We need a plug-in power supply that turns single-phase mains into 48 V DC for small telephone exchanges and radio sites. Several stand side by side in our 3U shelf and feed one battery bus. It has to give 15 A at 48 V and be adjustable from 40 to 60 V with the case closed, with output capped at 800 W. Mains runs from 100 to 300 V; I want full power from 150 V up, drawing no more than 8 A. Air comes in at up to 50 °C and may leave 20 K warmer; keep the heat under 110 W. The test house wants 6.4 mm creepage from mains to output and 2.5 mm to earthed metal. A dead unit mustn't drag the bus down.

The shelf is fixed. Bays are 64 mm apart and panels at most 132.55 mm high. The opening between the rails starts 10 mm above the panel's lower edge and is 113 mm high. A groove 1.5 mm high runs level with its bottom from 2 mm behind the rails' face, its mouth 30.5 mm left of the bay's centreline. The lower rail has an M3 thread on the centreline, 5.5 mm above the panel's edge. The rear socket floats 1 mm, has five power poles and four signals, and sits at half panel height, 16.4 mm left of centre; the plug must reach 268 mm behind the rails. Plugging in or out takes up to 100 N.

One person swaps a unit from the front, bus live, no tools. The cabinet door leaves 20 mm ahead of the rails. Keep it to 2.1 kg. Sites are dusty, so dust protection must be cleanable from the front, also without tools. Show mains, output, current limit, alarm and rough current on the front. We'll build 20,000 a year and I want factory cost under 85 euros. We're a power supply maker with no welding and no paint line.

## Design

**What has to fit in a 64 mm bay**

At 89% efficiency, 800 W out means 899 W in and 99 W of heat. At 150 V that is 6.0 A if the current follows the mains. A plain rectifier at a power factor of 0.65 would take 9.2 A, over the 8 A allowed, so I need a boost stage ahead of the converter. It holds a link at 403 V. At 300 V mains the link follows the peak, 300 x 1.414 = 424 V, which a 450 V capacitor and 650 V switches accept.

A two-switch forward converter follows, with 36 : 13 turns. The secondary sees 403 x 13/36 = 146 V, so 60 V out needs about 41% duty, under the 50% ceiling of that circuit. An ORing diode and a 25 A fuse stand between the output and the bus, so a shorted unit can't load its neighbours.

Mains above 450 / 1.414 = 318 V would overcharge the bulk capacitor, so a relay in the live line opens at 310 V, where the peak is 438 V. It is open at rest, and its drive, made of small parts, is fed from ahead of the contact. A unit plugged into too high a voltage therefore stays off. The relay closes at a zero of the mains. The empty 470 µF then draws 2 x 3.14 x 60 x 0.00047 x 424 = 75 A at 60 Hz, and at most twice that if the boost choke rings; the contact takes 165 A. The 16 A boost diode carries the same surge: its data must be shown to allow that, or a bypass diode added round it and the choke. Ahead of the relay is a 12.5 A fuse, about twice the 6.0 A drawn at 150 V. Behind it is a 320 V varistor, which the open relay guards from a long overvoltage.

The bay gives me a case 60 mm wide and 112 mm high. A board flat on the floor would have about 57 x 250 mm, or 142 cm². Stood against the left wall it is 106 mm high and has about 246 cm², even after losing a bay for the fan. It stands upright. Parts then have 51.2 mm between board and cover, enough for a 45 mm bulk capacitor.

**Getting the heat out**

Without a fan, the whole skin is 2 x (0.060 + 0.112) x 0.26 = 0.089 m². At 10 W/m²K, 110 W would raise it 123 K, and neighbours cover most of it anyway. So there is a fan. For 110 W and 20 K in air at 50 °C the flow is 110 / (1.09 x 1007 x 20) = 0.0050 m³/s, or 18 m³/h.

The inside is 57.6 mm wide, which rules out a 60 mm fan. A 50 mm one rated at 26 CFM gives 44 m³/h in free air, leaving more than half for the losses of filter, fins and vents. At the rear, the plug leaves only 39 mm beside it, and the fan would breathe the hot air. It goes at the front, blowing back.

The power devices sit on two heat sinks, one along the floor for the mains side and one under the top for the output side. The cost aim settles their shape: both are cut from one extrusion, 126 and 80 mm long, in 6063 aluminium. The section stops 2 mm short of the cover, so little air slips past the fins. The mains-side transistors and boost diode have fully moulded packages, so no bare 403 V tab comes near earthed metal. The output diodes lie on 0.5 mm insulating pads. A thermostat on each sink opens at 100 °C.

Air must not loop back to the fan. A steel bracket closes the section behind it, foam baffles fill the gap under the board, and a foam gasket joins the fan to the front panel.

**Skin, bulkheads and face**

The skin is two L-shaped folds: a chassis (left wall and top) and a cover (right wall and floor). The board and the fan go in from the open right side. Together they have about 0.09 m² of sheet. In 1.2 mm 5052 aluminium that weighs 0.29 kg; in 1 mm steel 0.71 kg, which would put the unit at 2.3 kg. The floor's edge stands 1.2 mm out at the left as the runner for the shelf's groove.

The rear plate and fan bracket are 1 mm galvanised steel. Weld nuts are out, so the screws go into collars drawn from the sheet, 2.1 mm long, about four turns of M3. Board standoffs are clinched into the chassis. Bare aluminium and galvanised steel need no paint. At 20,000 a year all four sheet parts come from progressive dies, which ask for bend radii of one thickness. Screws in the skin have undercut heads 1 mm high, which end within the sheet.

The front panel is moulded in flame-retardant PC-ABS. A handle needs about 25 mm for fingers and bar, and the door leaves 20, so I sink a pocket 40.6 mm wide and 16 mm deep into the face for two fingers. Above it sits a snap-in louvre with a foam filter behind. Four barbs with 45 degree ramps hold it, and a fingernail pulls it out. A grid of 5.8 mm holes guards the fan.

One captive M3 thumbscrew enters the rail by 3.5 mm. Cold heading and rolling make it without turning, which suits the cost aim. Lamps and a ten-step bar, 1.5 A a step, shine through one clear moulding.

The trimmers stand on a card that lies level under two windows in the top. A tongue on the card, guided by two lances in the cover, takes the screwdriver's push.

The plug, fan, wound parts, semiconductors and all screws but the thumbscrew are bought. The plug's earth contact reaches 14 mm, the power poles 12 and the presence contact 9. On withdrawal the presence contact parts first and stops the converter; earth parts last.

**Putting it together**

Standoffs and earth stud go into the chassis, then an insulating film and the baffles. Devices are screwed to the sinks and the sinks to the board; devices, cards and large parts are soldered. The board goes in from the right; the upper sink is drawn to the top before the board is screwed down, while it can still slide. Fan and bracket follow, then the rear plate with the plug's flange, then the cover. The front panel comes complete with display and thumbscrew and takes four screws from the sides. Filter and louvre go in last.

**Against the brief**

- Output of 15 A, 40 to 60 V, 800 W cap: to be tested.
- Mains range and 8 A: 6.0 A worked at 150 V; to be tested. At 100 V full power would draw 899 / 100 = 9.0 A, so the control must cut the output below 899 / 8 = 112 V; that isn't in the model yet. Mains fuse, varistor and cut-off relay are in place; the relay's 310 V and its closing at a zero are to be tested too. One weak spot stays: the relay needs some 10 ms to open, and a sudden jump far above 300 V can charge the bulk capacitor past 450 V in 5 ms. How high a jump it survives has to be measured.
- Heat under 110 W: 99 W worked. Rated losses of the main parts and fan add up to 94 W. To be tested.
- 20 K rise: to be tested with a dirty filter. The rear plate is only a third open, because plug, flanges and the webs between the vents take the rest. The lower sink carries 41 W on about 0.046 m² and needs some 22 W/m²K to stay under 100 °C; that is the first thing to measure.
- Creepage: to be checked on the board artwork and by a voltage test.
- Dead unit off the bus: diode and fuse are in place; to be tested.
- Shelf fit: met by the 63 mm panel width in a 64 mm bay, the 112 mm case in the 113 mm opening and the plug's reach of 268 mm. The panel's height stays open: 132.5 mm leaves 0.05 mm under the 132.55 allowed, less than a moulding this long can hold. Its nominal height must come down by the moulding tolerance before the mould is cut.
- 20 mm ahead of the rails: met, 12 mm tight and 15.5 mm undone.
- 100 N: the pull acts near the lower two of the four panel screws, which take about 44 N each, and two flange screws hold the plug at 50 N each. The pocket's lip is 3 mm thick, but the nail notch thins it to 1 mm in the middle. To be tested.
- Mass: 1.9 kg expected against 2.1, but not shown yet; pieces add up to 1.7 and I allow 0.2 for small electronic parts, solder, copper, glue and lacquer. That 0.2 is a guess, to be replaced by a parts list and a weighed unit.
- Swap and filter cleaning without tools: met. The knob is only 6 mm long, which is short for gloves.
- Adjustable with the case closed: met, but only with the unit out of the shelf, since the windows are on top.
- Front indications: four lamps and the bar have their places; the legends that tell them apart aren't in the model yet and must be added to the panel.
- No welding or paint: met. The skin's cut edges do need a rotary brush after the die, an extra step.
- 85 euros: not costed. The shared extrusion, the dies, the headed screw and the single main board serve it.

design.py (build123d, millimetres) builds the pieces and their assembly, and ends with product, the parts list, where each made piece names the folder of its shop programs. Its other words: bodies: what moves as one, the first standing still; joins: how the copies of a body hold; joints: a tree, each at 0 in the pose drawn; stops: copies that meet at the end of a range; cables: drawn only; order: each copy with the way it comes from, and how far; show: about six seconds of the product at work; stands: false if it is held, hung or bolted down; mounted: what a wall, door or bench holds; part_of: the larger machine; yearly: how many are made in a year; spec: the ratings, loads, sizes and flows of such a product; tools: tool points with their payload. Part 1 of 2:

FILE: design.py
"""Plug-in telecom rectifier, 48 V 15 A. x: across, y: from the shelf's face to the rear, z: up."""
import math

from build123d import *


# Case
WIDTH, LENGTH, HEIGHT, BEZEL_H = 60, 260, 112, 132.5  # a 3U panel is 3 x 44.45 - 0.8 high at most
MID = BEZEL_H / 2
SHEET, STEEL = 1.2, 1.0  # aluminium skin, steel bulkheads; each is bent at a radius of one thickness
EDGE_BREAK = 0.25  # on the skin's cut edges, which are brushed
SIDE, TOP, FLOOR = WIDTH / 2, MID + HEIGHT / 2, MID - HEIGHT / 2
IN_X, IN_Z = SIDE - SHEET, HEIGHT / 2 - SHEET
LEDGE, LEDGE_Y = 1.2, (2, 249)
LIP, LIP_SLOT = 6.5, (3.8, 3.4)  # the cover's lip under the top, and its slot for a peg
NOTCH_Y, NOTCH = 12.5, 2
WINDOWS, WINDOW = [(12, 47), (12, 72.5)], (4.5, 8)  # over the two trimmers
PROBE, PROBE_D = (16, 97), 5
PEGS, PEG_D, PEG_H = [(25, 81), (2.5, 70.5)], 3, 0.4
STANDOFFS = [(19, 114.5), (15, 18), (39, 57.5), (127, 70.5)]
STANDOFF_L, STANDOFF_D, STANDOFF_HEX, STANDOFF_HEAD = 6, 4.2, 4.8, 0.2  # the hexagon is clinched flush; only its top is drawn, and no groove
EARTH = (244, 82)
SPACER_L, TOOTHED_T = 4, 0.8  # on the earth stud, between wall and board
M3, M3_CLEAR, NUT_H, WASHER_D, WASHER_T = 3, 3.2, 2.4, 7, 0.5
CSK_D, CSK_H, CSK_HOLE = 5.5, 1, 3.8  # undercut heads, which end within the sheet

# Bulkheads
BRACKET_Y, FLANGE, COLLAR_AT, COLLAR_H = 32.5, 10, 5.5, 1.1
PLATE_X, PLATE_Z = IN_X - 2 * STEEL, IN_Z - 2 * STEEL  # where the bends begin
FLANGE_X, FLANGE_Z, TAB_Z, SCREW_X, SCREW_Z = 22, 52, 44, 17.5, 48.5
VENT, VENT_PITCH, VENT_COUNT, VENT_X = 5, 6.1, (5, 17), 8
SEAM_X, SEAM_Z = IN_X - 0.2, TAB_Z - 1.5  # between its tabs the rear plate reaches the left wall
FAN, FAN_T, FAN_PITCH, FAN_BORE, FAN_HUB, FAN_BLADES = 50, 20, 40, 48, 25, 7  # 50 mm fan, holes on a 40 mm square
FAN_HOLES = [(i * FAN_PITCH / 2, k * FAN_PITCH / 2) for i in (-1, 1) for k in (-1, 1)]
WING_X, WING_Z = 28, 27.5
SCREEN, SCREEN_WEB = [(12.8, 17.8, 16), (19, 24, 20)], 1.1  # rings of vents behind the fan: from, to, count

# Foam seals, at their free thickness
GASKET, GASKET_HOLE, GASKET_TAB, GASKET_T = 55, 48, (43, 8.5), 5  # round the fan's mouth, and over the back of the finger pocket
BAFFLE = (6, 27, 6)  # under the main board, above and below the bracket's wing

# Main board, in y and z
PCB, FILM = 1.6, 0.5
BOARD_X = -SIDE + STANDOFF_L
DECK = BOARD_X + PCB
BOARD_Y, BOARD_Z, BAY_Y, BAY_Z, TONGUE_Y = (10.5, 257), 53, 34, WING_Z + 0.5, 249
PLUG_Y, PLUG_L, PLUG_H, PLUG_DEPTH, PLUG_SCREW = 253, 86, 12, (-4.5, 15), 37
PLUG_SCREWS = [(PLUG_Y, MID + k * PLUG_SCREW) for k in (-1, 1)]
EAR, EAR_SCREW = (9, 99.4), 46.7  # the plug's flange, which is screwed to the rear plate
EAR_SCREWS = [(DECK + PLUG_H / 2, k * EAR_SCREW) for k in (-1, 1)]
BOARD_HOLE, FOOT_HOLE = 3.4, 4  # the sinks' feet float, and a jig sets them to the case's holes for soldering
CARD_ROW, PIN_PITCH, PIN_COLUMNS, DRIVER_CARD, REGULATOR_CARD = 4, 2.54, 7, (28, 42), (44, 40)
STAY_W, STAY_GAP = 12, 0.5  # the regulator card's tongue, which the cover holds against a screwdriver's push
LANCE, LANCE_ROOT, LANCE_RISE = 5, 1.1, 55  # two lances funnel it in from 2.7 above or below

# Heat sinks: u rises from the board, v from the case's wall. They reach nearly to the cover, so that little air passes beside the fins
RIB_X, RIB, SPINE_V, SPINE_U, FIN, FIN_TIP = (-7, 16.5), 6, (20, 25), (4, 49.25), 1.5, 1.6
FINS, INNER_FINS, INNER_FIN, FOOT_V, FOOT_W = (7.75, 24, 30.3, 48.5), (33, 38.2, 43.3, 48.5), 8, 9.5, 7
DEVICE_U, TALL_U, TAP_DRILL, TAP_DEPTH, DRILL_DEPTH, SOCKET_D, SOCKET_DEPTH = 20.6, 27.1, 2.5, 6.5, 8.5, 4, 18
PRIMARY_Y, SECONDARY_Y = (68, 194), (92, 172)
TOP_SCREWS = [(RIB_X[0], 98), (RIB_X[0], 118), (RIB_X[1], 134)]
FLOOR_SCREWS = [(RIB_X[0], 88), (RIB_X[0], 186)]  # far from the right wall, where the floor gives
LOWER, UPPER = MID - IN_Z + SPINE_V[1], MID + IN_Z - SPINE_V[1]  # the faces that carry the devices
FOOT_Z = IN_Z - FOOT_V
PRIMARY_FEET, SECONDARY_FEET = [(y, MID - FOOT_Z) for y in (76, 186)], [(y, MID + FOOT_Z) for y in (108, 147)]
PAD, PAD_T, PAD_U = (19, 24), 0.5, 16.2  # ceramic-filled, 1.6 W/mK

# Bezel
BEZEL_W, RAIL, CROWN, FACE_R, WALL, RIM, DRAFT = 63, 4.7, 8.7, 115, 2, 1.6, 0.6
SHUT_OFF, COVE = 3, 0.5  # the draft where cavity and core shut on each other, and the radius of inside corners
BEVEL_Y, BEVEL_SLOPE, CORNER_R = 4.2, 1.3, 1.5
PANEL_END, PANEL_WAIST, GROOVE, GROOVE_DEPTH = 29.3, 27.2, 0.6, 0.4
SKIRT, SKIRT_T, SKIRT_H = 1.5, 1.3, 111.5
LUG_Y, LUG_Z, LUG, LUG_END, INSERT_D = 4.5, 42.5, (4, 9), 9.5, 4  # lugs with inserts
WELL_W, WELL_Z, WELL_Y = 54.6, (38.7, 93), 6  # the filter's well
GRID, GRID_PITCH, GRID_COUNT, GRID_T = 5.8, 7, 7, 3  # the fan's finger guard
POCKET_W, POCKET_Z, GRIP_LIP = 40.6, (19, 33.8), 3
NAIL_R, NAIL_H, NAIL_DEPTH = 6, 2.7, 2
LAMP_X, LAMP_Z, LAMP_PITCH, LAMP = -5.3, 107, 4.2, (3.4, 1.6)
LAMPS = [(LAMP_X, LAMP_Z + (1.5 - k) * LAMP_PITCH) for k in range(4)]
BAR_AT, BAR, STEP_PITCH, STEP = (3.5, 106), (2.4, 20.2), 2, (2.1, 1.2)  # each step has a pipe of its own
STEPS = [(BAR_AT[0], BAR_AT[1] + (k - 4.5) * STEP_PITCH) for k in range(10)]
BOSSES, BOSS_D, BOSS_HOLE, BOSS_DEPTH = [(-18, LAMP_Z), (18, LAMP_Z)], 5, 1.7, 5.5
DISPLAY, DISPLAY_Y, GUIDE_T, DISPLAY_HOLE = (44, 24), 3, 1.5, 2.4
FRONT = -CROWN - 0.3  # a plane just ahead of the face

# Louvre
SLOT_W, SLOT_TOP, SLAT_PITCH, SLATS, SLAT_NOSE, SLAT_DEPTH, SLAT_RISE, SILL = 50, 87, 8.55, 5, 2.3, 7, 3, 40.7
SLAT_BACK = 0.2  # the slats lie just under their frame
SEAM, CHEEK = 0.4, 1.1  # the cheeks thicken toward the face
ARM, ARM_ROOT, SLIT, BARB, BARB_W, BARB_Y, CATCH_Y = 4, -3.6, 2, 0.9, 3, 4.3, 3.4  # snap arms, which let go at 45 degrees
ARM_RISE, KEY = 2, (2.4, 1.4)  # the lower arms stand higher: they swing out freely, and pass keys that stop the louvre upside down
SILL_W, HOOK = 52, (1.2, 0.7)  # the sill's flange, and the edge under it that a nail hooks
FILTER = (51, 54, 4)

# Thumbscrew, ISO metric M3, as it stands when tight. Undone, its tip is level with the face of the shelf's threaded rail
KNOB_Z, KNOB_D, KNOB_L, KNOB_EDGE, FLUTES, FLUTE, KNOB_SLOT = 5.5, 8.6, 6, 0.5, 16, 0.25, (1.2, 1.2)
ARCH_R, SEAT_Y = 6.5, (-6, -4.4)
SEAT_HOLE, TRAVEL, THREAD_L, POINT, CLIP_D, CLIP_T, CLIP_ROOM = 3.8, 3.5, 3.8, 0.7, 2.3, 0.6, 7.5  # it floats 0.4 to find the thread
SHANK_L = TRAVEL + SEAT_Y[1] - SEAT_Y[0] + CLIP_T + THREAD_L

# Large parts on the main board: the leads' diameter and places, in the order of their pins
POLES, SIGNALS = (-6, -18, -28, 21, 30), 10  # along the plug: earth, neutral, live, plus and minus; the signal pins
TO247_2, TO247_3 = [(-5.45, 0), (5.45, 0)], [(-5.45, 0), (0, 0), (5.45, 0)]
LEADS = {
    "MOSFET": (1.2, TO247_3), "Boost diode": (1.2, TO247_2), "Output diode": (1.3, TO247_2), "ORing diode": (1.3, TO247_2),
    "Bridge": (1.0, [(-12.5, 0), (-2.5, 0), (5, 0), (12.5, 0)]), "Thermostat": (0.8, [(-2.5, 0), (2.5, 0)]),
    "Filter choke": (1.0, [(8, 6), (-8, 6), (8, -6), (-8, -6)]), "Boost choke": (1.2, [(10, 0), (-10, 0)]), "Output choke": (1.8, [(-10, 0), (10, 0)]),
    "Main transformer": (1.8, [(x, y) for y in (-19.05, 19.05) for x in (12.7, -12.7)]),  # PQ40 coil former
    "Gate transformer": (0.6, [(-4, -4), (4, -4), (-4, 4), (4, 4)]),
    "Auxiliary transformer": (0.8, [(2, -7.5), (8, -7.5), (-8, -7.5), (-4, -7.5), (8, 7.5), (-8, 7.5)]),
    "Bulk capacitor": (1.7, [(0, -5), (0, 5)]), "Output capacitor": (0.8, [(0, -3.75), (0, 3.75)]),
    "Card header": (0.7, [((k - PIN_COLUMNS // 2) * PIN_PITCH, row * PIN_PITCH / 2) for k in range(PIN_COLUMNS) for row in (-1, 1)]),
    "Output fuse": (1.2, [(0, 0), (7.6, 0)]), "Mains fuse": (1.2, [(0, 0), (7.6, 0)]), "Varistor": (1.0, [(-5, 0), (5, 0)]),
    "Mains relay": (1.0, [(x, y) for x in (-12.5, 7.5, 12.5) for y in (-3.75, 3.75)]),
    "Plug contacts": (1.6, [(0, y) for y in POLES] + [(x, SIGNALS + y) for y in (-2, 2) for x in (-1.5, 1.5)]),
}
PLUG_PINS = [(1.6, 14), (1.6, 12), (1.6, 12), (1.6, 12), (1.6, 12), (0.7, 9), (0.7, 11), (0.7, 11), (0.7, 11)]  # diameter and reach: earth first, presence last
# Packages: width, height, depth, the hole under the top, depth at the screw, the leads from the back
TO247, GBJ, TO220 = (16, 21, 5, 6, 5, 2.4), (30, 20, 4.6, 9, 3.6, 3), (10, 15, 4.5, 2.8, 1.3, 3)
TO3PF = (15.5, 26.5, 5.5, 4.5, 3, 3.3)  # moulded all round, so that the 403 V link has no bare tab near the earthed sink or its screws
PACKAGES = {"MOSFET": TO3PF, "Boost diode": TO3PF, "Bridge": GBJ, "Thermostat": TO220, "Output diode": TO247, "ORing diode": TO247}
ON_LOWER, ON_UPPER = LOWER + TO3PF[-1], UPPER - PAD_T - TO247[-1]
PLACES = {  # piece, y, z, turn
    "Q1": ("MOSFET", 140, ON_LOWER, 180), "Q2": ("MOSFET", 98, ON_LOWER, 180), "Q3": ("MOSFET", 78, ON_LOWER, 180),
    "D1": ("Bridge", 176, LOWER + GBJ[-1], 180), "D2": ("Boost diode", 120, ON_LOWER, 180),
    "D5": ("Output diode", 102, ON_UPPER, 0), "D6": ("Output diode", 122, ON_UPPER, 0), "D7": ("ORing diode", 161, ON_UPPER, 0),
    "SW1": ("Thermostat", 141, UPPER - TO220[-1], 0), "SW2": ("Thermostat", 154.5, LOWER + TO220[-1], 180),
    "L1": ("Filter choke", 216.5, 44, 0), "L2": ("Boost choke", 155, 62, 0), "L3": ("Output choke", 195, 104, 0),
    "T1": ("Main transformer", 66, 70, 0), "T2": ("Gate transformer", 44, 33, 0), "T3": ("Auxiliary transformer", 187, 79.7, 0),
    "C6": ("Bulk capacitor", 104, MID, 0), "F2": ("Output fuse", 237, 96.3, 0),
    "F1": ("Mains fuse", 236, 38, 0), "RV1": ("Varistor", 216.5, 29, 0), "K1": ("Mains relay", 216.5, 62, 0),
    "C8": ("Output capacitor", 223, 109, 0), "C9": ("Output capacitor", 240, 109, 0),
    "J1": ("Plug contacts", PLUG_Y, MID, 0), "J2": ("Card header", 51, 24, 0), "J3": ("Card header", 60, 110.5, 0),
}
PRIMARY, SECONDARY = ["Q1", "Q2", "Q3", "D2", "D1", "SW2"], ["D5", "D6", "D7", "SW1"]
PADDED, TAIL, HOLE_PLAY = ["D5", "D6", "D7"], PCB + 1.4, 0.3
STAY_Y, STAY_Z = PLACES["J3"][1], PLACES["J3"][2] - PIN_PITCH - PCB / 2
FAN_SOCKET, DISPLAY_SOCKET, DISPLAY_PLUG = (25, 99), (21, 105.5), (-9, LAMP_Z)

# Countersunk screws through each wall
BEZEL_SCREWS = [(LUG_Y, MID + k * LUG_Z) for k in (1, -1)]
REAR_SCREWS, BRACKET_SCREWS = ([(y, MID + k * SCREW_Z) for k in (1, -1)] for y in (LENGTH - COLLAR_AT, BRACKET_Y + COLLAR_AT))
END_SCREWS = [(RIB_X[0], BRACKET_Y + COLLAR_AT), (-SCREW_X, LENGTH - COLLAR_AT), (SCREW_X, LENGTH - COLLAR_AT)]
LEFT_HOLES, RIGHT_HOLES = BEZEL_SCREWS + REAR_SCREWS, BEZEL_SCREWS + REAR_SCREWS + BRACKET_SCREWS
TOP_HOLES, FLOOR_HOLES = END_SCREWS + TOP_SCREWS, END_SCREWS + FLOOR_SCREWS

UP, DOWN = (Align.CENTER, Align.CENTER, Align.MIN), (Align.CENTER, Align.CENTER, Align.MAX)
CORNER = (Align.MIN, Align.MIN)


def facing(point, way):
    return Plane(point, z_dir=way).location


def on_left(spots):
    return [facing((-SIDE, y, z), (-1, 0, 0)) for y, z in spots]


def on_right(spots):
    return [facing((SIDE, y, z), (1, 0, 0)) for y, z in spots]


def on_top(spots):
    return [facing((x, y, TOP), (0, 0, 1)) for x, y in spots]


def on_floor(spots):
    return [facing((x, y, FLOOR), (0, 0, -1)) for x, y in spots]


def lead_sizes(piece):
    """Diameter and place of each lead."""
    d, spots = LEADS[piece]
    return [(PLUG_PINS[k][0] if piece == "Plug contacts" else d, spot) for k, spot in enumerate(spots)]


def screw_height(piece):
    return TALL_U if PACKAGES[piece] == TO3PF else DEVICE_U


def on_board(ref):
    _, y, z, turn = PLACES[ref]
    return Location((y, z, 0), (0, 0, turn))


# Sheet metal

def cut_edges(skin):
    """The long edges of the faces that are one sheet wide."""
    strips = skin.faces().filter_by(lambda face: 2 * face.area < SHEET * face.outer_wire().length)
    return strips.edges().filter_by(lambda edge: edge.length > 1.5 * SHEET)


def make_chassis():
    with BuildPart() as chassis:
        with BuildSketch(Plane.XZ):
            with BuildLine():
                FilletPolyline((-SIDE, FLOOR + SHEET), (-SIDE, TOP), (SIDE, TOP), radius=2 * SHEET)
                FilletPolyline((-IN_X, FLOOR + SHEET), (-IN_X, TOP - SHEET), (SIDE, TOP - SHEET), radius=SHEET)
                Line((-SIDE, FLOOR + SHEET), (-IN_X, FLOOR + SHEET))
                Line((SIDE, TOP), (SIDE, TOP - SHEET))
            make_face()
        extrude(amount=-LENGTH)
        with Locations((-SIDE, NOTCH_Y, FLOOR + SHEET)):
            Box(2 * SHEET, NOTCH, 2 * NOTCH, mode=Mode.SUBTRACT)
        with BuildSketch(Plane.XY.offset(TOP)):
            with Locations(*WINDOWS):
                Rectangle(*WINDOW)
            with Locations(PROBE):
                Circle(PROBE_D / 2)
        extrude(amount=-SHEET, mode=Mode.SUBTRACT)
        chamfer(cut_edges(chassis), EDGE_BREAK)
        with Locations(*on_left(LEFT_HOLES + [EARTH]), *on_top(TOP_HOLES)):
            CounterSinkHole(CSK_HOLE / 2, CSK_D / 2, SHEET, 90)
        with Locations(*on_left(STANDOFFS)):
            Hole(STANDOFF_D / 2, SHEET)
        with BuildSketch(Plane.YZ.offset(-SIDE)), Locations(*STANDOFFS):  # the standoffs press these themselves
            RegularPolygon(STANDOFF_HEX / 2, 6, major_radius=False, rotation=90)
        extrude(amount=STANDOFF_HEAD, mode=Mode.SUBTRACT)
        with Locations(*on_top(PEGS)):  # half-sheared
            Cylinder(PEG_D / 2, SHEET + PEG_H, align=DOWN)
            Hole(PEG_D / 2, PEG_H)
    return chassis.part


def make_cover():
    under = TOP - SHEET
    with BuildPart() as cover:
        with BuildSketch(Plane.XZ):
            with BuildLine():
                FilletPolyline((-SIDE, FLOOR), (SIDE, FLOOR), (SIDE, under), (SIDE - LIP, under), radius=2 * SHEET)
                FilletPolyline((-SIDE, FLOOR + SHEET), (IN_X, FLOOR + SHEET), (IN_X, under - SHEET), (SIDE - LIP, under - SHEET), radius=SHEET)
                Line((-SIDE, FLOOR), (-SIDE, FLOOR + SHEET))
                Line((SIDE - LIP, under), (SIDE - LIP, under - SHEET))
            make_face()
        extrude(amount=-LENGTH)
        with Locations((-SIDE - LEDGE, LEDGE_Y[0], FLOOR)):
            Box(LEDGE, LEDGE_Y[1] - LEDGE_Y[0], SHEET, align=Align.MIN)
        chamfer(cut_edges(cover), EDGE_BREAK)
        with Locations(*on_right(RIGHT_HOLES), *on_floor(FLOOR_HOLES)):
            CounterSinkHole(CSK_HOLE / 2, CSK_D / 2, SHEET, 90)
        with Locations((SIDE - LIP, PEGS[0][1], under)):
            Box(2 * LIP_SLOT[1], LIP_SLOT[0], 2 * SHEET, mode=Mode.SUBTRACT)
        for k in (-1, 1):
            with Locations(Plane((SIDE - SHEET / 2, STAY_Y, STAY_Z + k * LANCE_ROOT), (0, k, 0), (0, 0, k))):
                Box(LANCE, SHEET, LANCE, align=UP, mode=Mode.SUBTRACT)
                Box(LANCE, SHEET, LANCE, rotation=(-LANCE_RISE, 0, 0), align=UP)
    return cover.part


def flange(start, end, collars):
    """A flange that bends up from the x axis, outward to +y, with its tapped collars."""
    with BuildPart() as part:
        with BuildSketch(Plane.YZ.offset(start)):
            with Locations((0, 2 * STEEL)):
                Circle(2 * STEEL)
                Circle(STEEL, mode=Mode.SUBTRACT)
            Rectangle(2 * STEEL, 2 * STEEL, align=CORNER, mode=Mode.INTERSECT)
            with Locations((STEEL, 2 * STEEL)):
                Rectangle(STEEL, FLANGE - 2 * STEEL, align=CORNER)
        extrude(amount=end - start)
        with Locations(*[facing((x, 2 * STEEL, COLLAR_AT), (0, 1, 0)) for x in collars]):
            Cylinder((M3 + STEEL) / 2, STEEL + COLLAR_H, align=DOWN)
            Hole(M3 / 2)
    return part.part


# Flanges of the bulkheads: the turn of its edge, the edge's distance, from, to, collars
SIDE_FLANGE = (-90, PLATE_X, -FLANGE_Z, FLANGE_Z, [-SCREW_Z, SCREW_Z])
REAR_FLANGES = [*[(turn, PLATE_Z, -FLANGE_X, FLANGE_X, [-SCREW_X, SCREW_X]) for turn in (0, 180)], SIDE_FLANGE,
                (90, PLATE_X, TAB_Z, PLATE_Z, [SCREW_Z]), (90, PLATE_X, -PLATE_Z, -TAB_Z, [-SCREW_Z])]
BRACKET_FLANGES = [(0, PLATE_Z, -FLANGE_X, FLANGE_X, [RIB_X[0]]), (180, PLATE_Z, -FLANGE_X, FLANGE_X, [-RIB_X[0]]), SIDE_FLANGE]
PLUG_WINDOW = (PLUG_H + 1, PLUG_L + 1)


def add_flanges(flanges):
    return [Rot(0, 0, turn) * Pos(0, edge) * flange(*sizes) for turn, edge, *sizes in flanges]


def make_rear_plate():
    with BuildPart() as plate:
        with BuildSketch():
            Rectangle(2 * PLATE_X, 2 * PLATE_Z)
            with Locations((-SEAM_X, -SEAM_Z)):
                Rectangle(SEAM_X, 2 * SEAM_Z, align=CORNER)
            with Locations(*EAR_SCREWS):
                Circle(FOOT_HOLE / 2, mode=Mode.SUBTRACT)
            with Locations((DECK + PLUG_H / 2, 0)):
                Rectangle(*PLUG_WINDOW, mode=Mode.SUBTRACT)
            with Locations((VENT_X, 0)), GridLocations(VENT_PITCH, VENT_PITCH, *VENT_COUNT):
                RectangleRounded(VENT, VENT, STEEL / 2, mode=Mode.SUBTRACT)
        extrude(amount=STEEL)
        add(add_flanges(REAR_FLANGES))
    return plate.part


def screen_vents():
    """The corners of each vent, ring by ring."""
    for inner, outer, count in SCREEN:
        half = math.pi / count
        corners = [Vector(r, side * (r * math.tan(half) - SCREEN_WEB / 2 / math.cos(half))) for r, side in ((inner, -1), (outer, -1), (outer, 1), (inner, 1))]
        yield [[tuple(corner.rotate(Axis.Z, 360 * k / count))[:2] for corner in corners] for k in range(count)]


def make_fan_bracket():
    with BuildPart() as bracket:
        with BuildSketch():
            with Locations((-FLANGE_X, -PLATE_Z)):
                Rectangle(FLANGE_X + PLATE_X, 2 * PLATE_Z, align=CORNER)
            with Locations((-WING_X, -WING_Z)):  # fills the board's bay
                Rectangle(WING_X, 2 * WING_Z, align=CORNER)
            for vents in screen_vents():
                for corners in vents:
                    Polygon(*corners, align=None, mode=Mode.SUBTRACT)
        extrude(amount=STEEL)
        add(add_flanges(BRACKET_FLANGES))
        with Locations(*FAN_HOLES):
            Cylinder((M3 + STEEL) / 2, STEEL + COLLAR_H, align=UP)
            Hole(M3 / 2)
    return bracket.part


# Mouldings

def drafted(w, h, x, z, y0, y1, draft=DRAFT):
    """A block w x h about (x, z) at y0, which narrows by the draft toward y1."""
    lean = abs(y1 - y0) * math.tan(math.radians(draft))
    with BuildPart() as block:
        with Locations(Location((x, y0, z), (0, 0, 0 if y1 > y0 else 180))):
            Wedge(w, abs(y1 - y0), h, lean, lean, w - lean, h - lean, align=(Align.CENTER, Align.MIN, Align.CENTER))
    return block.part


def between(w, heights, y0, y1, grow=0):
    return drafted(w + 2 * grow, heights[1] - heights[0] + 2 * grow, 0, sum(heights) / 2, y0, y1)

def drum(under=0):
    """The cylinder of the convex face, or one so far under it."""
    with BuildPart() as solid:
        with Locations((0, FACE_R - CROWN, MID)):
            Cylinder(FACE_R - under, 2 * BEZEL_H)
    return solid.part


def crown(under=0, back=1):
    """The convex face with its bevelled ends, or a skin so far under it."""
    end = BEZEL_H / 2 - under * math.hypot(1, BEVEL_SLOPE)
    rise, fall = (back + BEVEL_Y) * BEVEL_SLOPE, (-FRONT - BEVEL_Y) * BEVEL_SLOPE
    with BuildPart() as solid:
        with BuildSketch(Plane.YZ):
            Polygon((back, MID + end + rise), (FRONT, MID + end - fall), (FRONT, MID - end + fall), (back, MID - end - rise), align=None)
        extrude(amount=BEZEL_W / 2 + 1, both=True)
        add(drum(under), mode=Mode.INTERSECT)
    return solid.part

def panel(grow=0):
    """The outline of the raised panel: straight beside the louvre, flaring to the ends."""
    waist, end = PANEL_WAIST + grow, PANEL_END + grow
    with BuildSketch() as outline:
        with BuildLine() as side:
            Line((waist, WELL_Z[0]), (waist, WELL_Z[1]))
            TangentArc((waist, WELL_Z[1]), (end, BEZEL_H + 1), tangent=(0, 1))
            TangentArc((waist, WELL_Z[0]), (end, -1), tangent=(0, -1))
            mirror(side.line, Plane.YZ)
            for z in (-1, BEZEL_H + 1):
                Line((-end, z), (end, z))
        make_face()
    return outline.sketch


def arch(radius, y0, y1, draft=DRAFT):
    with BuildPart() as solid:
        with BuildSketch(Plane((0, y0, KNOB_Z - ARCH_R), (1, 0, 0), (0, y1 - y0, 0))):
            SlotCenterToCenter(2 * ARCH_R, 2 * radius, rotation=90)
        extrude(amount=abs(y1 - y0), taper=draft)
    return solid.part


def clip_way():
    return arch(CLIP_ROOM / 2, 0, SEAT_Y[1], SHUT_OFF)


def bezel_room():
    with BuildPart() as room:
        add(between(BEZEL_W, (0, BEZEL_H), 0, FRONT, -RIM))
        add(crown(WALL), mode=Mode.INTERSECT)
        fillet(room.edges() - room.faces().sort_by(Axis.Y)[-1].edges(), COVE)
        add(clip_way())
    return room.part


def bezel_recesses():
    """Filter well, finger pocket and the thumbscrew's arch."""
    with BuildPart() as pocket:
        add(between(POCKET_W, POCKET_Z, FRONT, BACK - RIM))
        fillet(pocket.edges().filter_by_position(Axis.Y, FRONT + 1, BACK).filter_by_position(Axis.Z, 0, POCKET_Z[1] - 1), COVE)
        add(drafted(BEZEL_W, 2 * POCKET_Z[1], 0, 0, FRONT, BACK, SHUT_OFF), mode=Mode.INTERSECT)  # its roof
    return [between(WELL_W, WELL_Z, FRONT, WELL_Y), pocket.part, arch(ARCH_R, FRONT, SEAT_Y[0])]


ARM_Z = (WELL_Z[0] + SEAM + ARM_RISE + ARM / 2, WELL_Z[1] - SEAM - ARM / 2)
LOUVRE_X = WELL_W / 2 - SEAM
BACK = WELL_Y + GRID_T


def make_bezel():
    with BuildPart() as raised:
        with BuildSketch(Plane.XZ):
            add(panel())
        extrude(amount=-FRONT)
        add(crown(), mode=Mode.INTERSECT)
    with BuildPart() as inside:  # all that stands behind the face
        add(between(WELL_W - 0.4, WELL_Z, FRONT, BACK, RIM))
        add(between(POCKET_W, (POCKET_Z[0], WELL_Z[0] - RIM), FRONT, BACK, RIM))
        seat = arch(ARCH_R + RIM, FRONT, SEAT_Y[1]) + arch(CLIP_ROOM / 2 + RIM, SEAT_Y[0], 0)  # its rib bears on the shelf
        add(seat & drafted(BEZEL_W, BEZEL_H - 0.4, 0, MID, 0, FRONT))
        for x in (-1, 1):
            for _, z in BEZEL_SCREWS:
                add(drafted(*LUG, x * (IN_X - LUG[0] / 2), z, -RAIL, LUG_END))
        with BuildSketch(Plane.XZ):
            with Locations(*BOSSES):
                Circle(BOSS_D / 2)
        extrude(amount=-FRONT, taper=-DRAFT)
        add(crown(WALL - 0.5, LUG_END + 1), mode=Mode.INTERSECT)
    with BuildPart() as bezel:
        with BuildSketch(Plane.YZ):
            with Locations((0, MID)):
                RectangleRounded(2 * RAIL, BEZEL_H + 0.2, CORNER_R)
        extrude(amount=BEZEL_W, both=True)
        with BuildSketch(Plane.XZ.offset(RAIL - GROOVE_DEPTH)):
            add(panel(GROOVE))
        extrude(amount=RAIL, mode=Mode.SUBTRACT)
        add(raised.part)
        add(between(BEZEL_W, (0, BEZEL_H), 0, FRONT), mode=Mode.INTERSECT)
        add(bezel_room(), mode=Mode.SUBTRACT)
        add(inside.part)
        fillet(bezel.edges(Select.NEW).filter_by_position(Axis.Z, POCKET_Z[0] - 2 * RIM, BEZEL_H), COVE)
        add([*bezel_recesses(), clip_way()], mode=Mode.SUBTRACT)
        for x in (-1, 1):
            add(drafted(SKIRT_T, SKIRT_H, x * (BEZEL_W - SKIRT_T) / 2, MID, 0, SKIRT))
            add(drafted(*KEY, x * WELL_W / 2, WELL_Z[0] + KEY[1] / 2, WELL_Y, CATCH_Y))
            for z in (*ARM_Z, MID):  # windows for the louvre's barbs and for its gate
                add(drafted(4, BARB_W + 0.6, x * WELL_W / 2, z, BACK, CATCH_Y + 0.1), mode=Mode.SUBTRACT)
            with Locations(*[facing((x * IN_X, y, z), (x, 0, 0)) for y, z in BEZEL_SCREWS]):
                Hole(INSERT_D / 2, LUG[0] + 0.5)
        hook = between(POCKET_W - 1, (POCKET_Z[1] - 1.5, WELL_Z[0] - RIM + 0.3), BACK, FRONT)  # room for the fingertips behind the lip
        add(hook & drum(GRIP_LIP), mode=Mode.SUBTRACT)
        with BuildSketch(Plane.XZ.offset(-WELL_Y)):  # finger guard
            with Locations((0, MID)), GridLocations(GRID_PITCH, GRID_PITCH, GRID_COUNT, GRID_COUNT):
                Rectangle(GRID, GRID)
        extrude(amount=-GRID_T, mode=Mode.SUBTRACT)
        with BuildSketch(Plane.XZ.offset(CROWN - NAIL_DEPTH)):
            with Locations((0, WELL_Z[0] - NAIL_H + NAIL_R)):
                Circle(NAIL_R)
        extrude(amount=CROWN, mode=Mode.SUBTRACT)
        with BuildSketch(Plane.XZ):
            with Locations(*LAMPS):
                Rectangle(*LAMP)
            with Locations(BAR_AT):
                Rectangle(*BAR)
            with Locations((0, KNOB_Z)):
                Circle(SEAT_HOLE / 2)
        extrude(amount=-FRONT, mode=Mode.SUBTRACT)
        with Locations(*[facing((x, 0, z), (0, 1, 0)) for x, z in BOSSES]):
            Hole(BOSS_HOLE / 2, BOSS_DEPTH)
    return bezel.part


def swept(points):
    """A profile (depth under the face, z) carried round the face's curve."""
    axis = Axis((0, FACE_R - CROWN, 0), (0, 0, 1))
    with BuildPart() as solid:
        with BuildSketch(Plane.YZ):
            Polygon(*[(depth - CROWN, z) for depth, z in points], align=None)
        revolve(axis=axis, revolution_arc=40)
    return solid.part.rotate(axis, -20)


NOSES = [SLOT_TOP - k * SLAT_PITCH for k in range(SLATS + 1)]  # the lower edge of the top bar and of each slat


def louvre_room():
    """All behind the slats, which rise inward."""
    edge = [(WALL, BEZEL_H), (WALL, SLOT_TOP), (1, SLOT_TOP)]
    for z in NOSES[1:]:
        edge += [(SLAT_DEPTH, z + SLAT_NOSE + SLAT_RISE), (SLAT_DEPTH, z + SLAT_RISE), (1, z)]
    edge += [(WALL, SILL), (WALL, 0), (30, 0), (30, BEZEL_H)]
    return swept(edge) & drafted(2 * (LOUVRE_X - CHEEK) + 0.3, BEZEL_H, 0, MID, WELL_Y, FRONT, SHUT_OFF)


def louvre_slits():
    """Those that free the arms, and the rebate behind the nail's edge."""
    slits = [drafted(WELL_W + 2, SLIT, 0, z, WELL_Y, ARM_ROOT, SHUT_OFF) for z in (ARM_Z[0] + (ARM + SLIT) / 2, ARM_Z[1] - (ARM + SLIT) / 2)]
    slits.append(drafted(WELL_W + 2, 2 * ARM_RISE, 0, WELL_Z[0] + SEAM, WELL_Y, ARM_ROOT, SHUT_OFF))
    return [*slits, drafted(2 * NAIL_R, 2 * HOOK[1], 0, WELL_Z[0] + SEAM, WELL_Y, HOOK[0] - CROWN)]


def make_louvre():
    slots = [(WALL, SILL), (-1, SILL), (-1, SLOT_TOP), (1, SLOT_TOP)]
    for z in NOSES[1:]:
        slots += [(SLAT_DEPTH, z + SLAT_NOSE + SLAT_RISE), (1, z + SLAT_NOSE), (SLAT_BACK, z + SLAT_NOSE), (SLAT_BACK, z), (1, z)]
    with BuildPart() as louvre:
        add(between(WELL_W, WELL_Z, WELL_Y, FRONT, -SEAM + (WELL_Y - FRONT) * math.tan(math.radians(DRAFT))))
        add(drum(), mode=Mode.INTERSECT)
        add(louvre_room(), mode=Mode.SUBTRACT)
        add(swept(slots) & drafted(SLOT_W, BEZEL_H, 0, MID, FRONT, WELL_Y), mode=Mode.SUBTRACT)
        add(between(SILL_W, (WELL_Z[0] + SEAM, SILL), FRONT, ARM_ROOT) & drum(WALL - 0.3))
        add(louvre_slits(), mode=Mode.SUBTRACT)
        with BuildSketch(*[Plane.XY.offset(z) for z in ARM_Z]):
            Polygon((LOUVRE_X, CATCH_Y), (LOUVRE_X + BARB, BARB_Y), (LOUVRE_X, WELL_Y), align=None)
            mirror(about=Plane.YZ)
        extrude(amount=BARB_W / 2, both=True)
    return louvre.part


def make_light_guide():
    with BuildPart() as guide:
        add(drafted(*DISPLAY, 0, LAMP_Z, 0, GUIDE_T))
        add([drafted(LAMP[0] - 0.3, LAMP[1] - 0.3, *spot, 0, 0.5 - CROWN) for spot in LAMPS])
        add([drafted(*STEP, *spot, 0, WALL - 0.3 - CROWN) for spot in STEPS])
        with Locations(*[facing((x, DISPLAY_Y, z), (0, 1, 0)) for x, z in BOSSES]):
            Cylinder(BOSS_D / 2, DISPLAY_Y - GUIDE_T, align=DOWN)
            Hole(DISPLAY_HOLE / 2)
    return guide.part


# Foam, flame-retardant to UL 94 HF-1

def make_foam(size):
    with BuildPart() as pad:
        Box(*size, align=UP)
    return pad.part


def make_filter():
    return make_foam(FILTER)


def make_baffle():
    return make_foam(BAFFLE)


def make_gasket():
    with BuildPart() as gasket:
        with BuildSketch():
            Rectangle(GASKET, GASKET)
            with Locations((0, -(GASKET + GASKET_TAB[1]) / 2)):
                Rectangle(*GASKET_TAB)
            RectangleRounded(GASKET_HOLE, GASKET_HOLE, (GASKET_HOLE - FAN_PITCH) / 2, mode=Mode.SUBTRACT)
        extrude(amount=GASKET_T)
    return gasket.part


# Thumbscrew

def knob_outline():
    step = 360 / FLUTES
    corners = [(KNOB_D / 2, -0.25), (KNOB_D / 2, 0.25), (KNOB_D / 2 - FLUTE, 0.5)]
    return [(r * math.cos(a := math.radians((k + f) * step)), r * math.sin(a)) for k in range(FLUTES) for r, f in corners]


def make_thumbscrew():
    groove = THREAD_L - SHANK_L
    with BuildPart() as screw:
        with BuildSketch():
            Polygon(*knob_outline(), align=None)
        extrude(amount=KNOB_L)
        Cone(KNOB_D / 2 - KNOB_EDGE + KNOB_L, KNOB_D / 2 - KNOB_EDGE, KNOB_L, align=UP, mode=Mode.INTERSECT)
        Cylinder(M3 / 2, SHANK_L, align=DOWN)
        chamfer(screw.edges().sort_by(Axis.Z)[0], POINT)
        with BuildSketch(Plane.XY.offset(groove - 0.05)):
            Circle(M3)
            Circle(CLIP_D / 2, mode=Mode.SUBTRACT)
        extrude(amount=CLIP_T + 0.05, mode=Mode.SUBTRACT)
        with Locations((0, 0, KNOB_L)):
            Box(2 * KNOB_D, KNOB_SLOT[0], KNOB_SLOT[1], align=DOWN, mode=Mode.SUBTRACT)
    return screw.part


def ring(outer, inner, height, align=UP):
    with BuildPart() as part:
        Cylinder(outer / 2, height, align=align)
        Hole(inner / 2)
    return part.part


# Heat sinks

def sink_section():
    with BuildSketch() as section:
        with Locations((SPINE_U[0], SPINE_V[0])):
            Rectangle(SPINE_U[1] - SPINE_U[0], SPINE_V[1] - SPINE_V[0], align=CORNER)
        with Locations(*[(x - DECK - RIB / 2, 0) for x in RIB_X]):
            Rectangle(RIB, SPINE_V[0], align=CORNER)
        with Locations(*[(u - FIN / 2, FIN_TIP) for u in FINS]):
            Rectangle(FIN, SPINE_V[0] - FIN_TIP, align=CORNER)
        with Locations(*[(u - FIN / 2, SPINE_V[1]) for u in INNER_FINS]):
            Rectangle(FIN, INNER_FIN, align=CORNER)
        with Locations((0, FOOT_V - FOOT_W / 2)):
            Rectangle(FINS[0], FOOT_W, align=CORNER)
        fillet(section.vertices(), 0.5)
    return section.sketch


def sink_holes(along, refs, wall_screws, feet):
    """Tapped holes, as place, way in and depth (None: through); along turns the product's y into the sink's z."""
    return ([((screw_height(PLACES[ref][0]), SPINE_V[1], along(PLACES[ref][1])), (0, -1, 0), SPINE_V[1] - SPINE_V[0], True) for ref in refs]
            + [((0, FOOT_V, along(y)), (1, 0, 0), FINS[0] + FIN / 2, True) for y, _ in feet]
            + [((x - DECK, 0, along(y)), (0, 1, 0), TAP_DEPTH, False) for x, y in wall_screws])


PRIMARY_HOLES = sink_holes(lambda y: PRIMARY_Y[1] - y, PRIMARY, FLOOR_SCREWS, PRIMARY_FEET)
SECONDARY_HOLES = sink_holes(lambda y: y - SECONDARY_Y[0], SECONDARY, TOP_SCREWS, SECONDARY_FEET)
SOCKET_AT = (RIB_X[1] - DECK, 0, PROBE[1] - SECONDARY_Y[0])  # takes a thermometer during the burn-in


def make_sink(span, holes):
    with BuildPart() as sink:
        extrude(sink_section(), span[1] - span[0], (0, 0, 1))
        for at, way, depth, through in holes:
            with Locations(facing(at, way)):
                Cylinder(M3 / 2, depth, align=UP, mode=Mode.SUBTRACT)
                if not through:
                    Cylinder(TAP_DRILL / 2, DRILL_DEPTH, align=UP, mode=Mode.SUBTRACT)
    return sink.part


def make_primary_sink():
    return make_sink(PRIMARY_Y, PRIMARY_HOLES)


def make_secondary_sink():
    with BuildPart() as sink:
        add(make_sink(SECONDARY_Y, SECONDARY_HOLES))
        with Locations(facing(SOCKET_AT, (0, 1, 0))):
            Cylinder(SOCKET_D / 2, SOCKET_DEPTH, align=UP, mode=Mode.SUBTRACT)
    return sink.part


def make_pad():
    with BuildPart() as pad:
        Box(*PAD, PAD_T, align=UP)
        with Locations((0, DEVICE_U - PAD_U)):
            Hole(M3_CLEAR / 2)
    return pad.part


# Boards and liner

def mirrored(half):
    """An outline from its upper half, which is given about the case's middle."""
    return [(y, MID - z) for y, z in half] + [(y, MID + z) for y, z in reversed(half)]


REAR_END = [(TONGUE_Y, BOARD_Z), (TONGUE_Y, PLUG_L / 2), (BOARD_Y[1], PLUG_L / 2)]
BOARD_OUTLINE = mirrored([(BAY_Y, BAY_Z), (BOARD_Y[0], BAY_Z), (BOARD_Y[0], BOARD_Z), *REAR_END])
LINER_OUTLINE = mirrored([(BAY_Y - 5, BOARD_Z), *REAR_END])
LINER_HOLES = [(spot, STANDOFF_D + 0.3) for spot in STANDOFFS[2:]] + [(EARTH, 7)]
BOARD_HOLES = [*[(spot, BOARD_HOLE) for spot in STANDOFFS + PLUG_SCREWS], *[(spot, FOOT_HOLE) for spot in PRIMARY_FEET + SECONDARY_FEET]]
CARD_PINS = [(-x, CARD_ROW + PIN_PITCH / 2 + y) for x, y in LEADS["Card header"][1]]


def plate(outline, thickness, holes):
    with BuildPart() as part:
        with BuildSketch() as sketch:
            Polygon(*outline, align=None)
            fillet(sketch.vertices(), 1)
            for spot, d in holes:
                with Locations(spot):
                    Circle(d / 2, mode=Mode.SUBTRACT)
        extrude(amount=thickness, dir=(0, 0, 1))
    return part.part


def rectangle(w, h, y=0):
    return [(-w / 2, y), (w / 2, y), (w / 2, y + h), (-w / 2, y + h)]


def make_main_board():
    leads = [((on_board(ref) * Pos(spot)).position, d + HOLE_PLAY) for ref, (piece, *_) in PLACES.items() for d, spot in lead_sizes(piece)]
    return plate(BOARD_OUTLINE, PCB, [*leads, *BOARD_HOLES, (EARTH, BOARD_HOLE)])


def make_card(outline):
    return plate(outline, PCB, [(spot, LEADS["Card header"][0] + HOLE_PLAY) for spot in CARD_PINS])


def make_driver_card():
    return make_card(rectangle(*DRIVER_CARD))


def make_regulator_card():
    body, stay = rectangle(*REGULATOR_CARD), rectangle(STAY_W, IN_X - STAY_GAP - DECK - REGULATOR_CARD[1], REGULATOR_CARD[1])
    return make_card([*body[:3], *stay[1:], stay[0], body[3]])


def make_display_board():
    return plate(rectangle(*DISPLAY, LAMP_Z - DISPLAY[1] / 2), PCB, [(spot, DISPLAY_HOLE) for spot in BOSSES])


def make_liner():
    return plate(LINER_OUTLINE, FILM, LINER_HOLES)


# Bought parts; those on the main board stand on z = 0

def leads(piece, top):
    return [Pos(*spot, -TAIL) * Cylinder(d / 2, TAIL + top, align=UP) for d, spot in lead_sizes(piece)]


def device_seat(ref):
    piece = PLACES[ref][0]
    *_, tab, back = PACKAGES[piece]
    return facing((0, back - tab, screw_height(piece)), (0, -1, 0))


def make_device(piece):
    """A power package, its back toward +y."""
    (w, h, depth, above, tab, back), u = PACKAGES[piece], screw_height(piece)
    with BuildPart() as device:
        with Locations((0, back - depth / 2, u + above)):
            Box(w, depth, h, align=DOWN)
        with Locations((0, back - tab - depth / 2, u - WASHER_D / 2 - 0.3)):
            Box(TO220[0], depth, h, align=UP, mode=Mode.SUBTRACT)
        add(leads(piece, u + above - h))
        with Locations(facing((0, 0, u), (0, 1, 0))):
            Hole(3.6 / 2)
    return device.part


def make_choke(piece, d, w):
    with BuildPart() as choke:
        with Locations(Location((0, 0, 1.5 + d / 2), (90, 0, 0))):
            Cylinder(d / 2, w - 2)
            Hole(d / 5)
        fillet(choke.edges().filter_by(GeomType.CIRCLE), d / 8)
        Box(0.8 * d, w, 2.5, align=UP)
        add(leads(piece, 0))
    return choke.part


def make_transformer(piece, w, depth, h, core):
    with BuildPart() as transformer:
        Box(w, core, h, align=UP)
        with Locations((0, 0, h / 2)):
            Box(0.8 * w, depth, 0.7 * h, mode=Mode.SUBTRACT)
            Cylinder(0.38 * w, 0.7 * h)
        Box(0.9 * w, depth, 0.1 * h, align=UP)
        add(leads(piece, 0))
    return transformer.part


def make_capacitor(piece, d, h):
    with BuildPart() as can:
        Cylinder(d / 2, h, align=UP)
        fillet(can.edges().sort_by(Axis.Z)[-1], 1)
        add(leads(piece, 0))
    return can.part


def make_fuse(piece, d=7, h=36):
    """A sleeved cartridge that stands on one cap; the other's lead is bent down beside it."""
    wire, (_, (pitch, _)) = LEADS[piece]
    with BuildPart() as fuse:
        Cylinder(d / 2, h, align=UP)
        add(leads(piece, h))
        with Locations(facing((0, 0, h - wire), (1, 0, 0))):
            Cylinder(wire / 2 - 0.02, pitch, align=UP)
    return fuse.part


def make_varistor(d=21.5, t=6, lift=2):
    """A coated disc that stands on its leads."""
    wires = leads("Varistor", lift + d / 3)
    with BuildPart() as varistor:
        with Locations(Location((0, 0, lift + d / 2), (90, 0, 0))):
            Cylinder(d / 2, t)
        add(wires)
    return varistor.part


def make_relay():
    with BuildPart() as relay:
        Box(29, 12.7, 15.7, align=UP)
        add(leads("Mains relay", 0))
    return relay.part


def make_card_header():
    d, spots = LEADS["Card header"]
    with BuildPart() as header:
        Box(PIN_COLUMNS * PIN_PITCH, 2 * PIN_PITCH, PIN_PITCH, align=UP)
        for (x, y), (_, z) in zip(spots, CARD_PINS):
            with Locations((x, y, -TAIL)):
                Cylinder(d / 2, TAIL + z + d, align=UP)
            with Locations(facing((x, y, z), (0, -1, 0))):
                Cylinder(d / 2 - 0.02, y + PIN_PITCH + TAIL, align=UP)
    return header.part

def make_plug_contacts():
    with BuildPart() as contacts:
        for (d, (x, y)), (_, reach) in zip(lead_sizes("Plug contacts"), PLUG_PINS):
            z = PLUG_H / 2 - x
            with Locations((x, y, -TAIL)):
                Cylinder(d / 2, TAIL + z, align=UP)
            with Locations((x - d / 2, y, z)):
                Box(reach - x + d / 2, d + 0.1, 3 * d - 1.4, align=(Align.MIN, Align.CENTER, Align.CENTER))
    return contacts.part

def make_plug_housing():
    with BuildPart() as housing:
        with Locations((sum(PLUG_DEPTH) / 2, 0)):
            Box(PLUG_DEPTH[1] - PLUG_DEPTH[0], PLUG_L, PLUG_H, align=UP)
        with Locations((LENGTH - STEEL - PLUG_Y - EAR[0] / 2, 0)):
            Box(*EAR, PLUG_H, align=UP)
        with Locations(*[facing((0, y, PLUG_H / 2), (1, 0, 0)) for _, y in EAR_SCREWS]):
            Hole(2.3 / 2)
        with Locations(*[(PLUG_DEPTH[1], y, PLUG_H / 2) for y in (*POLES, SIGNALS)]):
            Box(18, 7, PLUG_H - 3, mode=Mode.SUBTRACT)
        with Locations(*[facing((PLUG_DEPTH[1], k * (PLUG_L / 2 - 4.5), PLUG_H / 2), (1, 0, 0)) for k in (-1, 1)]):
            CounterSinkHole(2, 3.6, 11, 60)  # funnels for the shelf's guide pins
        with Locations((0, -PLUG_SCREW), (0, PLUG_SCREW)):
            Hole(2.3 / 2, 9.5)
        add(make_plug_contacts(), mode=Mode.SUBTRACT)
    return housing.part


def make_fan_frame():
    with BuildPart() as frame:
        with BuildSketch():
            RectangleRounded(FAN, FAN, 4)
            Circle(FAN_BORE / 2, mode=Mode.SUBTRACT)
            with Locations(*FAN_HOLES):
                Circle(3.4 / 2, mode=Mode.SUBTRACT)
        extrude(amount=FAN_T)
        Cylinder(FAN_HUB / 2, 3, align=UP)
        with PolarLocations((FAN_HUB + FAN_BORE) / 4, 3, 90):
            Box((FAN_BORE - FAN_HUB) / 2 + 1, 2.5, 3, align=UP)
    return frame.part


def make_fan_rotor():
    with BuildPart() as rotor:
        with Locations((0, 0, 3.3)):
            Cylinder(FAN_HUB / 2, FAN_T - 4, align=UP)
        with PolarLocations(FAN_HUB / 2 + 4.5, FAN_BLADES), Locations((0, 0, FAN_T / 2 + 1.3)):
            Box(12, 16, 1, rotation=(52, 0, 0))
    return rotor.part


def make_screw(length, d=M3, head=5.6, high=2.4):
    """Cross-recessed: a pan head, or with no height a countersunk one."""
    with BuildPart() as screw:
        if high:
            Cylinder(head / 2, high, align=UP)
            fillet(screw.edges().sort_by(Axis.Z)[-1], high / 2)
        else:
            Cone(head / 2 - CSK_H, head / 2, CSK_H, align=DOWN)
        Cylinder(d / 2, length, align=DOWN)
        with BuildSketch(Plane.XY.offset(high)):
            Rectangle(d, d / 4)
            Rectangle(d / 4, d)
        extrude(amount=-d / 3, mode=Mode.SUBTRACT)
    return screw.part


def hexagon(flats, height):
    with BuildPart() as part:
        with BuildSketch():
            RegularPolygon(flats / 2, 6, major_radius=False, rotation=90)
            Circle(M3 / 2, mode=Mode.SUBTRACT)
        extrude(amount=height)
    return part.part


def make_standoff():
    with BuildPart() as standoff:
        add([hexagon(STANDOFF_HEX, STANDOFF_HEAD), ring(STANDOFF_D, M3, STANDOFF_L)])
    return standoff.part


def make_clip():
    with BuildPart() as clip:
        add(ring(6, CLIP_D, CLIP_T))
        with Locations((0, 2, 0)):
            Box(CLIP_D - 0.35, 4, 2, mode=Mode.SUBTRACT)
    return clip.part


if __name__ == "__main__":
    board = Plane.YZ.offset(BOARD_X).location
    deck = Plane.YZ.offset(DECK).location
    at = {ref: deck * on_board(ref) for ref in PLACES}
    card = Plane((0, -PIN_PITCH - PCB, 0), (-1, 0, 0), (0, 1, 0)).location
    fan = Plane.XZ.offset(-BRACKET_Y).location * Pos(0, MID)
    axle = Plane.XZ.location * Pos(0, KNOB_Z)
    flat, pan10 = make_screw(6, head=CSK_D, high=0), make_screw(10)
    pan6, fan_screw, boss_screw, plug_screw = make_screw(6), make_screw(25), make_screw(9.5, 2.2, 4.2, 1.8), make_screw(9.5, 2.9, 5.5)
    standoff, insert, pad, baffle = make_standoff(), ring(INSERT_D, M3, 4, DOWN), make_pad(), make_baffle()
    mosfet, diode, header = make_device("MOSFET"), make_device("Output diode"), make_card_header()
    thermostat, can = make_device("Thermostat"), make_capacitor("Output capacitor", 16, 35)
    washer, raised = ring(WASHER_D, M3_CLEAR, WASHER_T), Pos(0, 0, WASHER_T)
    board_seats, fan_seats = [deck * Pos(spot) for spot in STANDOFFS], [fan * Pos(*spot, FAN_T) for spot in FAN_HOLES]
    sink_seats = [facing((BOARD_X, *spot), (-1, 0, 0)) for spot in PRIMARY_FEET + SECONDARY_FEET]
    device_seats = {ref: at[ref] * device_seat(ref) for ref in PRIMARY + SECONDARY}
    rear, earth_seat = Plane.XZ.offset(-LENGTH).location * Pos(0, MID), deck * Pos(EARTH)
    assembly = Compound(children=[
        Location() * make_chassis(),  # Chassis-1
        Location() * make_cover(),  # Cover-1
        rear * make_rear_plate(),  # Rear plate-1
        Plane((0, BRACKET_Y, MID), (1, 0, 0), (0, 1, 0)).location * make_fan_bracket(),  # Fan bracket-1
        Location() * make_bezel(),  # Bezel-1
        Location() * make_louvre(),  # Louvre-1
        Plane.XZ.offset(-WELL_Y).location * Pos(0, sum(WELL_Z) / 2) * make_filter(),  # Dust filter-1
        Plane.XZ.offset(-BACK - GASKET_T).location * Pos(0, MID) * make_gasket(),  # Fan gasket-1
        *[Plane.YZ.offset(FILM - IN_X).location * Pos(BRACKET_Y + STEEL / 2, MID + k * (WING_Z + BAFFLE[1] / 2)) * baffle for k in (-1, 1)],  # Baffle
        Location() * make_light_guide(),  # Light guide-1
        Plane.XZ.offset(-DISPLAY_Y - PCB).location * make_display_board(),  # Display board-1
        axle * Pos(0, 0, -SEAT_Y[0]) * Rot(0, 0, 90) * make_thumbscrew(),  # Thumbscrew-1
        axle * Pos(0, 0, -SEAT_Y[1] - TRAVEL - CLIP_T) * make_clip(),  # Clip-1
        Plane.YZ.offset(-IN_X).location * make_liner(),  # Liner-1
        board * make_main_board(),  # Main board-1
        at["J2"] * card * make_driver_card(),  # Driver card-1
        at["J3"] * card * make_regulator_card(),  # Regulator card-1
        Plane((DECK, PRIMARY_Y[1], MID - IN_Z), (1, 0, 0), (0, -1, 0)).location * make_primary_sink(),  # Primary heat sink-1
        Plane((DECK, SECONDARY_Y[0], MID + IN_Z), (1, 0, 0), (0, 1, 0)).location * make_secondary_sink(),  # Secondary heat sink-1
        *[at[ref] * Pos(0, TO247[-1] + PAD_T, PAD_U) * Rot(90, 0, 0) * pad for ref in PADDED],  # Thermal pad
        *[at[ref] * mosfet for ref in ("Q1", "Q2", "Q3")],  # MOSFET
        at["D2"] * make_device("Boost diode"),  # Boost diode-1
        at["D1"] * make_device("Bridge"),  # Bridge-1
        *[at[ref] * diode for ref in ("D5", "D6")],  # Output diode
        at["D7"] * make_device("ORing diode"),  # ORing diode-1
        *[at[ref] * thermostat for ref in ("SW1", "SW2")],  # Thermostat
        at["L1"] * make_choke("Filter choke", 24, 17),  # Filter choke-1
        at["L2"] * make_choke("Boost choke", 38, 18),  # Boost choke-1
        at["L3"] * make_choke("Output choke", 38, 18),  # Output choke-1
        at["T1"] * make_transformer("Main transformer", 40.5, 42, 40, 28),  # Main transformer-1
        at["T2"] * make_transformer("Gate transformer", 13, 12, 12, 6),  # Gate transformer-1
        at["T3"] * make_transformer("Auxiliary transformer", 21, 19, 18, 6),  # Auxiliary transformer-1
        at["C6"] * make_capacitor("Bulk capacitor", 30, 45),  # Bulk capacitor-1
        at["F2"] * make_fuse("Output fuse"),  # Output fuse-1
        at["F1"] * make_fuse("Mains fuse"),  # Mains fuse-1
        at["RV1"] * make_varistor(),  # Varistor-1
        at["K1"] * make_relay(),  # Mains relay-1
        *[at[ref] * can for ref in ("C8", "C9")],  # Output capacitor
        *[at[ref] * header for ref in ("J2", "J3")],  # Card header
        at["J1"] * make_plug_housing(),  # Plug housing-1
        at["J1"] * make_plug_contacts(),  # Plug contacts-1
        fan * make_fan_frame(),  # Fan frame-1
        fan * make_fan_rotor(),  # Fan rotor-1
        *[Plane.YZ.offset(-SIDE).location * Pos(spot) * standoff for spot in STANDOFFS],  # Standoff
        *[facing((k * IN_X, y, z), (k, 0, 0)) * insert for k in (-1, 1) for y, z in BEZEL_SCREWS],  # Insert
        *[place * flat for place in on_left(LEFT_HOLES)],  # Left screw
        *[place * flat for place in on_right(RIGHT_HOLES)],  # Right screw
        *[place * flat for place in on_top(TOP_HOLES)],  # Top screw
        *[place * flat for place in on_floor(FLOOR_HOLES)],  # Floor screw
        on_left([EARTH])[0] * make_screw(12, head=CSK_D, high=0),  # Earth stud-1
        facing((-IN_X, *EARTH), (1, 0, 0)) * ring(6, M3_CLEAR, TOOTHED_T),  # Toothed washer-1
        facing((TOOTHED_T - IN_X, *EARTH), (1, 0, 0)) * hexagon(5.5, SPACER_L),  # Earth spacer-1
        earth_seat * raised * hexagon(5.5, NUT_H),  # Earth nut-1
        *[seat * washer for seat in [*device_seats.values(), *sink_seats, *board_seats, earth_seat, *fan_seats]],  # Spring washer
        *[seat * raised * pan6 for seat in board_seats],  # Board screw
        *[seat * raised * pan10 for seat in sink_seats],  # Sink screw
        *[facing((BOARD_X, *spot), (-1, 0, 0)) * plug_screw for spot in PLUG_SCREWS],  # Plug screw
        *[rear * Pos(spot) * Rot(180, 0, 0) * plug_screw for spot in EAR_SCREWS],  # Flange screw
        *[seat * raised * pan10 for ref, seat in device_seats.items() if ref not in ("SW1", "SW2")],  # Device screw
        *[device_seats[ref] * raised * pan6 for ref in ("SW1", "SW2")],  # Thermostat screw
        *[seat * raised * fan_screw for seat in fan_seats],  # Fan screw
        *[facing((x, DISPLAY_Y + PCB, z), (0, 1, 0)) * boss_screw for x, z in BOSSES],  # Display screw
    ])


def copies(name, *numbers):
    return [f"{name}-{k}" for k in numbers]


def washers(first, last):
    return copies("Spring washer", *range(first, last + 1))


def put(names, way, travel=30):
    return {"put": names, "from": way, "travel": travel}


def made(folder, material, finish):
    return {"folder": folder, "material": material, "finish": finish}


def bought(name, material, finish, grams):
    return {"bought": name, "material": material, "finish": finish, "grams": grams}


def countersunk(length):
    thread = {"male": True, "d": M3, "pitch": 0.5, "from": [0, 0, -CSK_H], "to": [0, 0, -length]}
    return {**bought(f"undercut countersunk screw M3 x {length}, head {CSK_D} x {CSK_H}, cross recess", "steel", "zinc steel", 0.1 + length / 20), "threads": [thread]}


LEFT, RIGHT, AHEAD, BEHIND, ABOVE, BELOW = [-1, 0, 0], [1, 0, 0], [0, -1, 0], [0, 1, 0], [0, 0, 1], [0, 0, -1]
PLASTIC, FAN_NAME = "#b9baac plastic", "fan 50 x 50 x 20, 12 V 5 W, 26 CFM 180 Pa, ball bearings, locked-rotor signal, speed set by a thermistor on its fourth lead"
PLUG_NAME = "blind-mate power and signal plug, right angle, 5 x 25 A and 4 signal pins, float 1 in the shelf's socket"
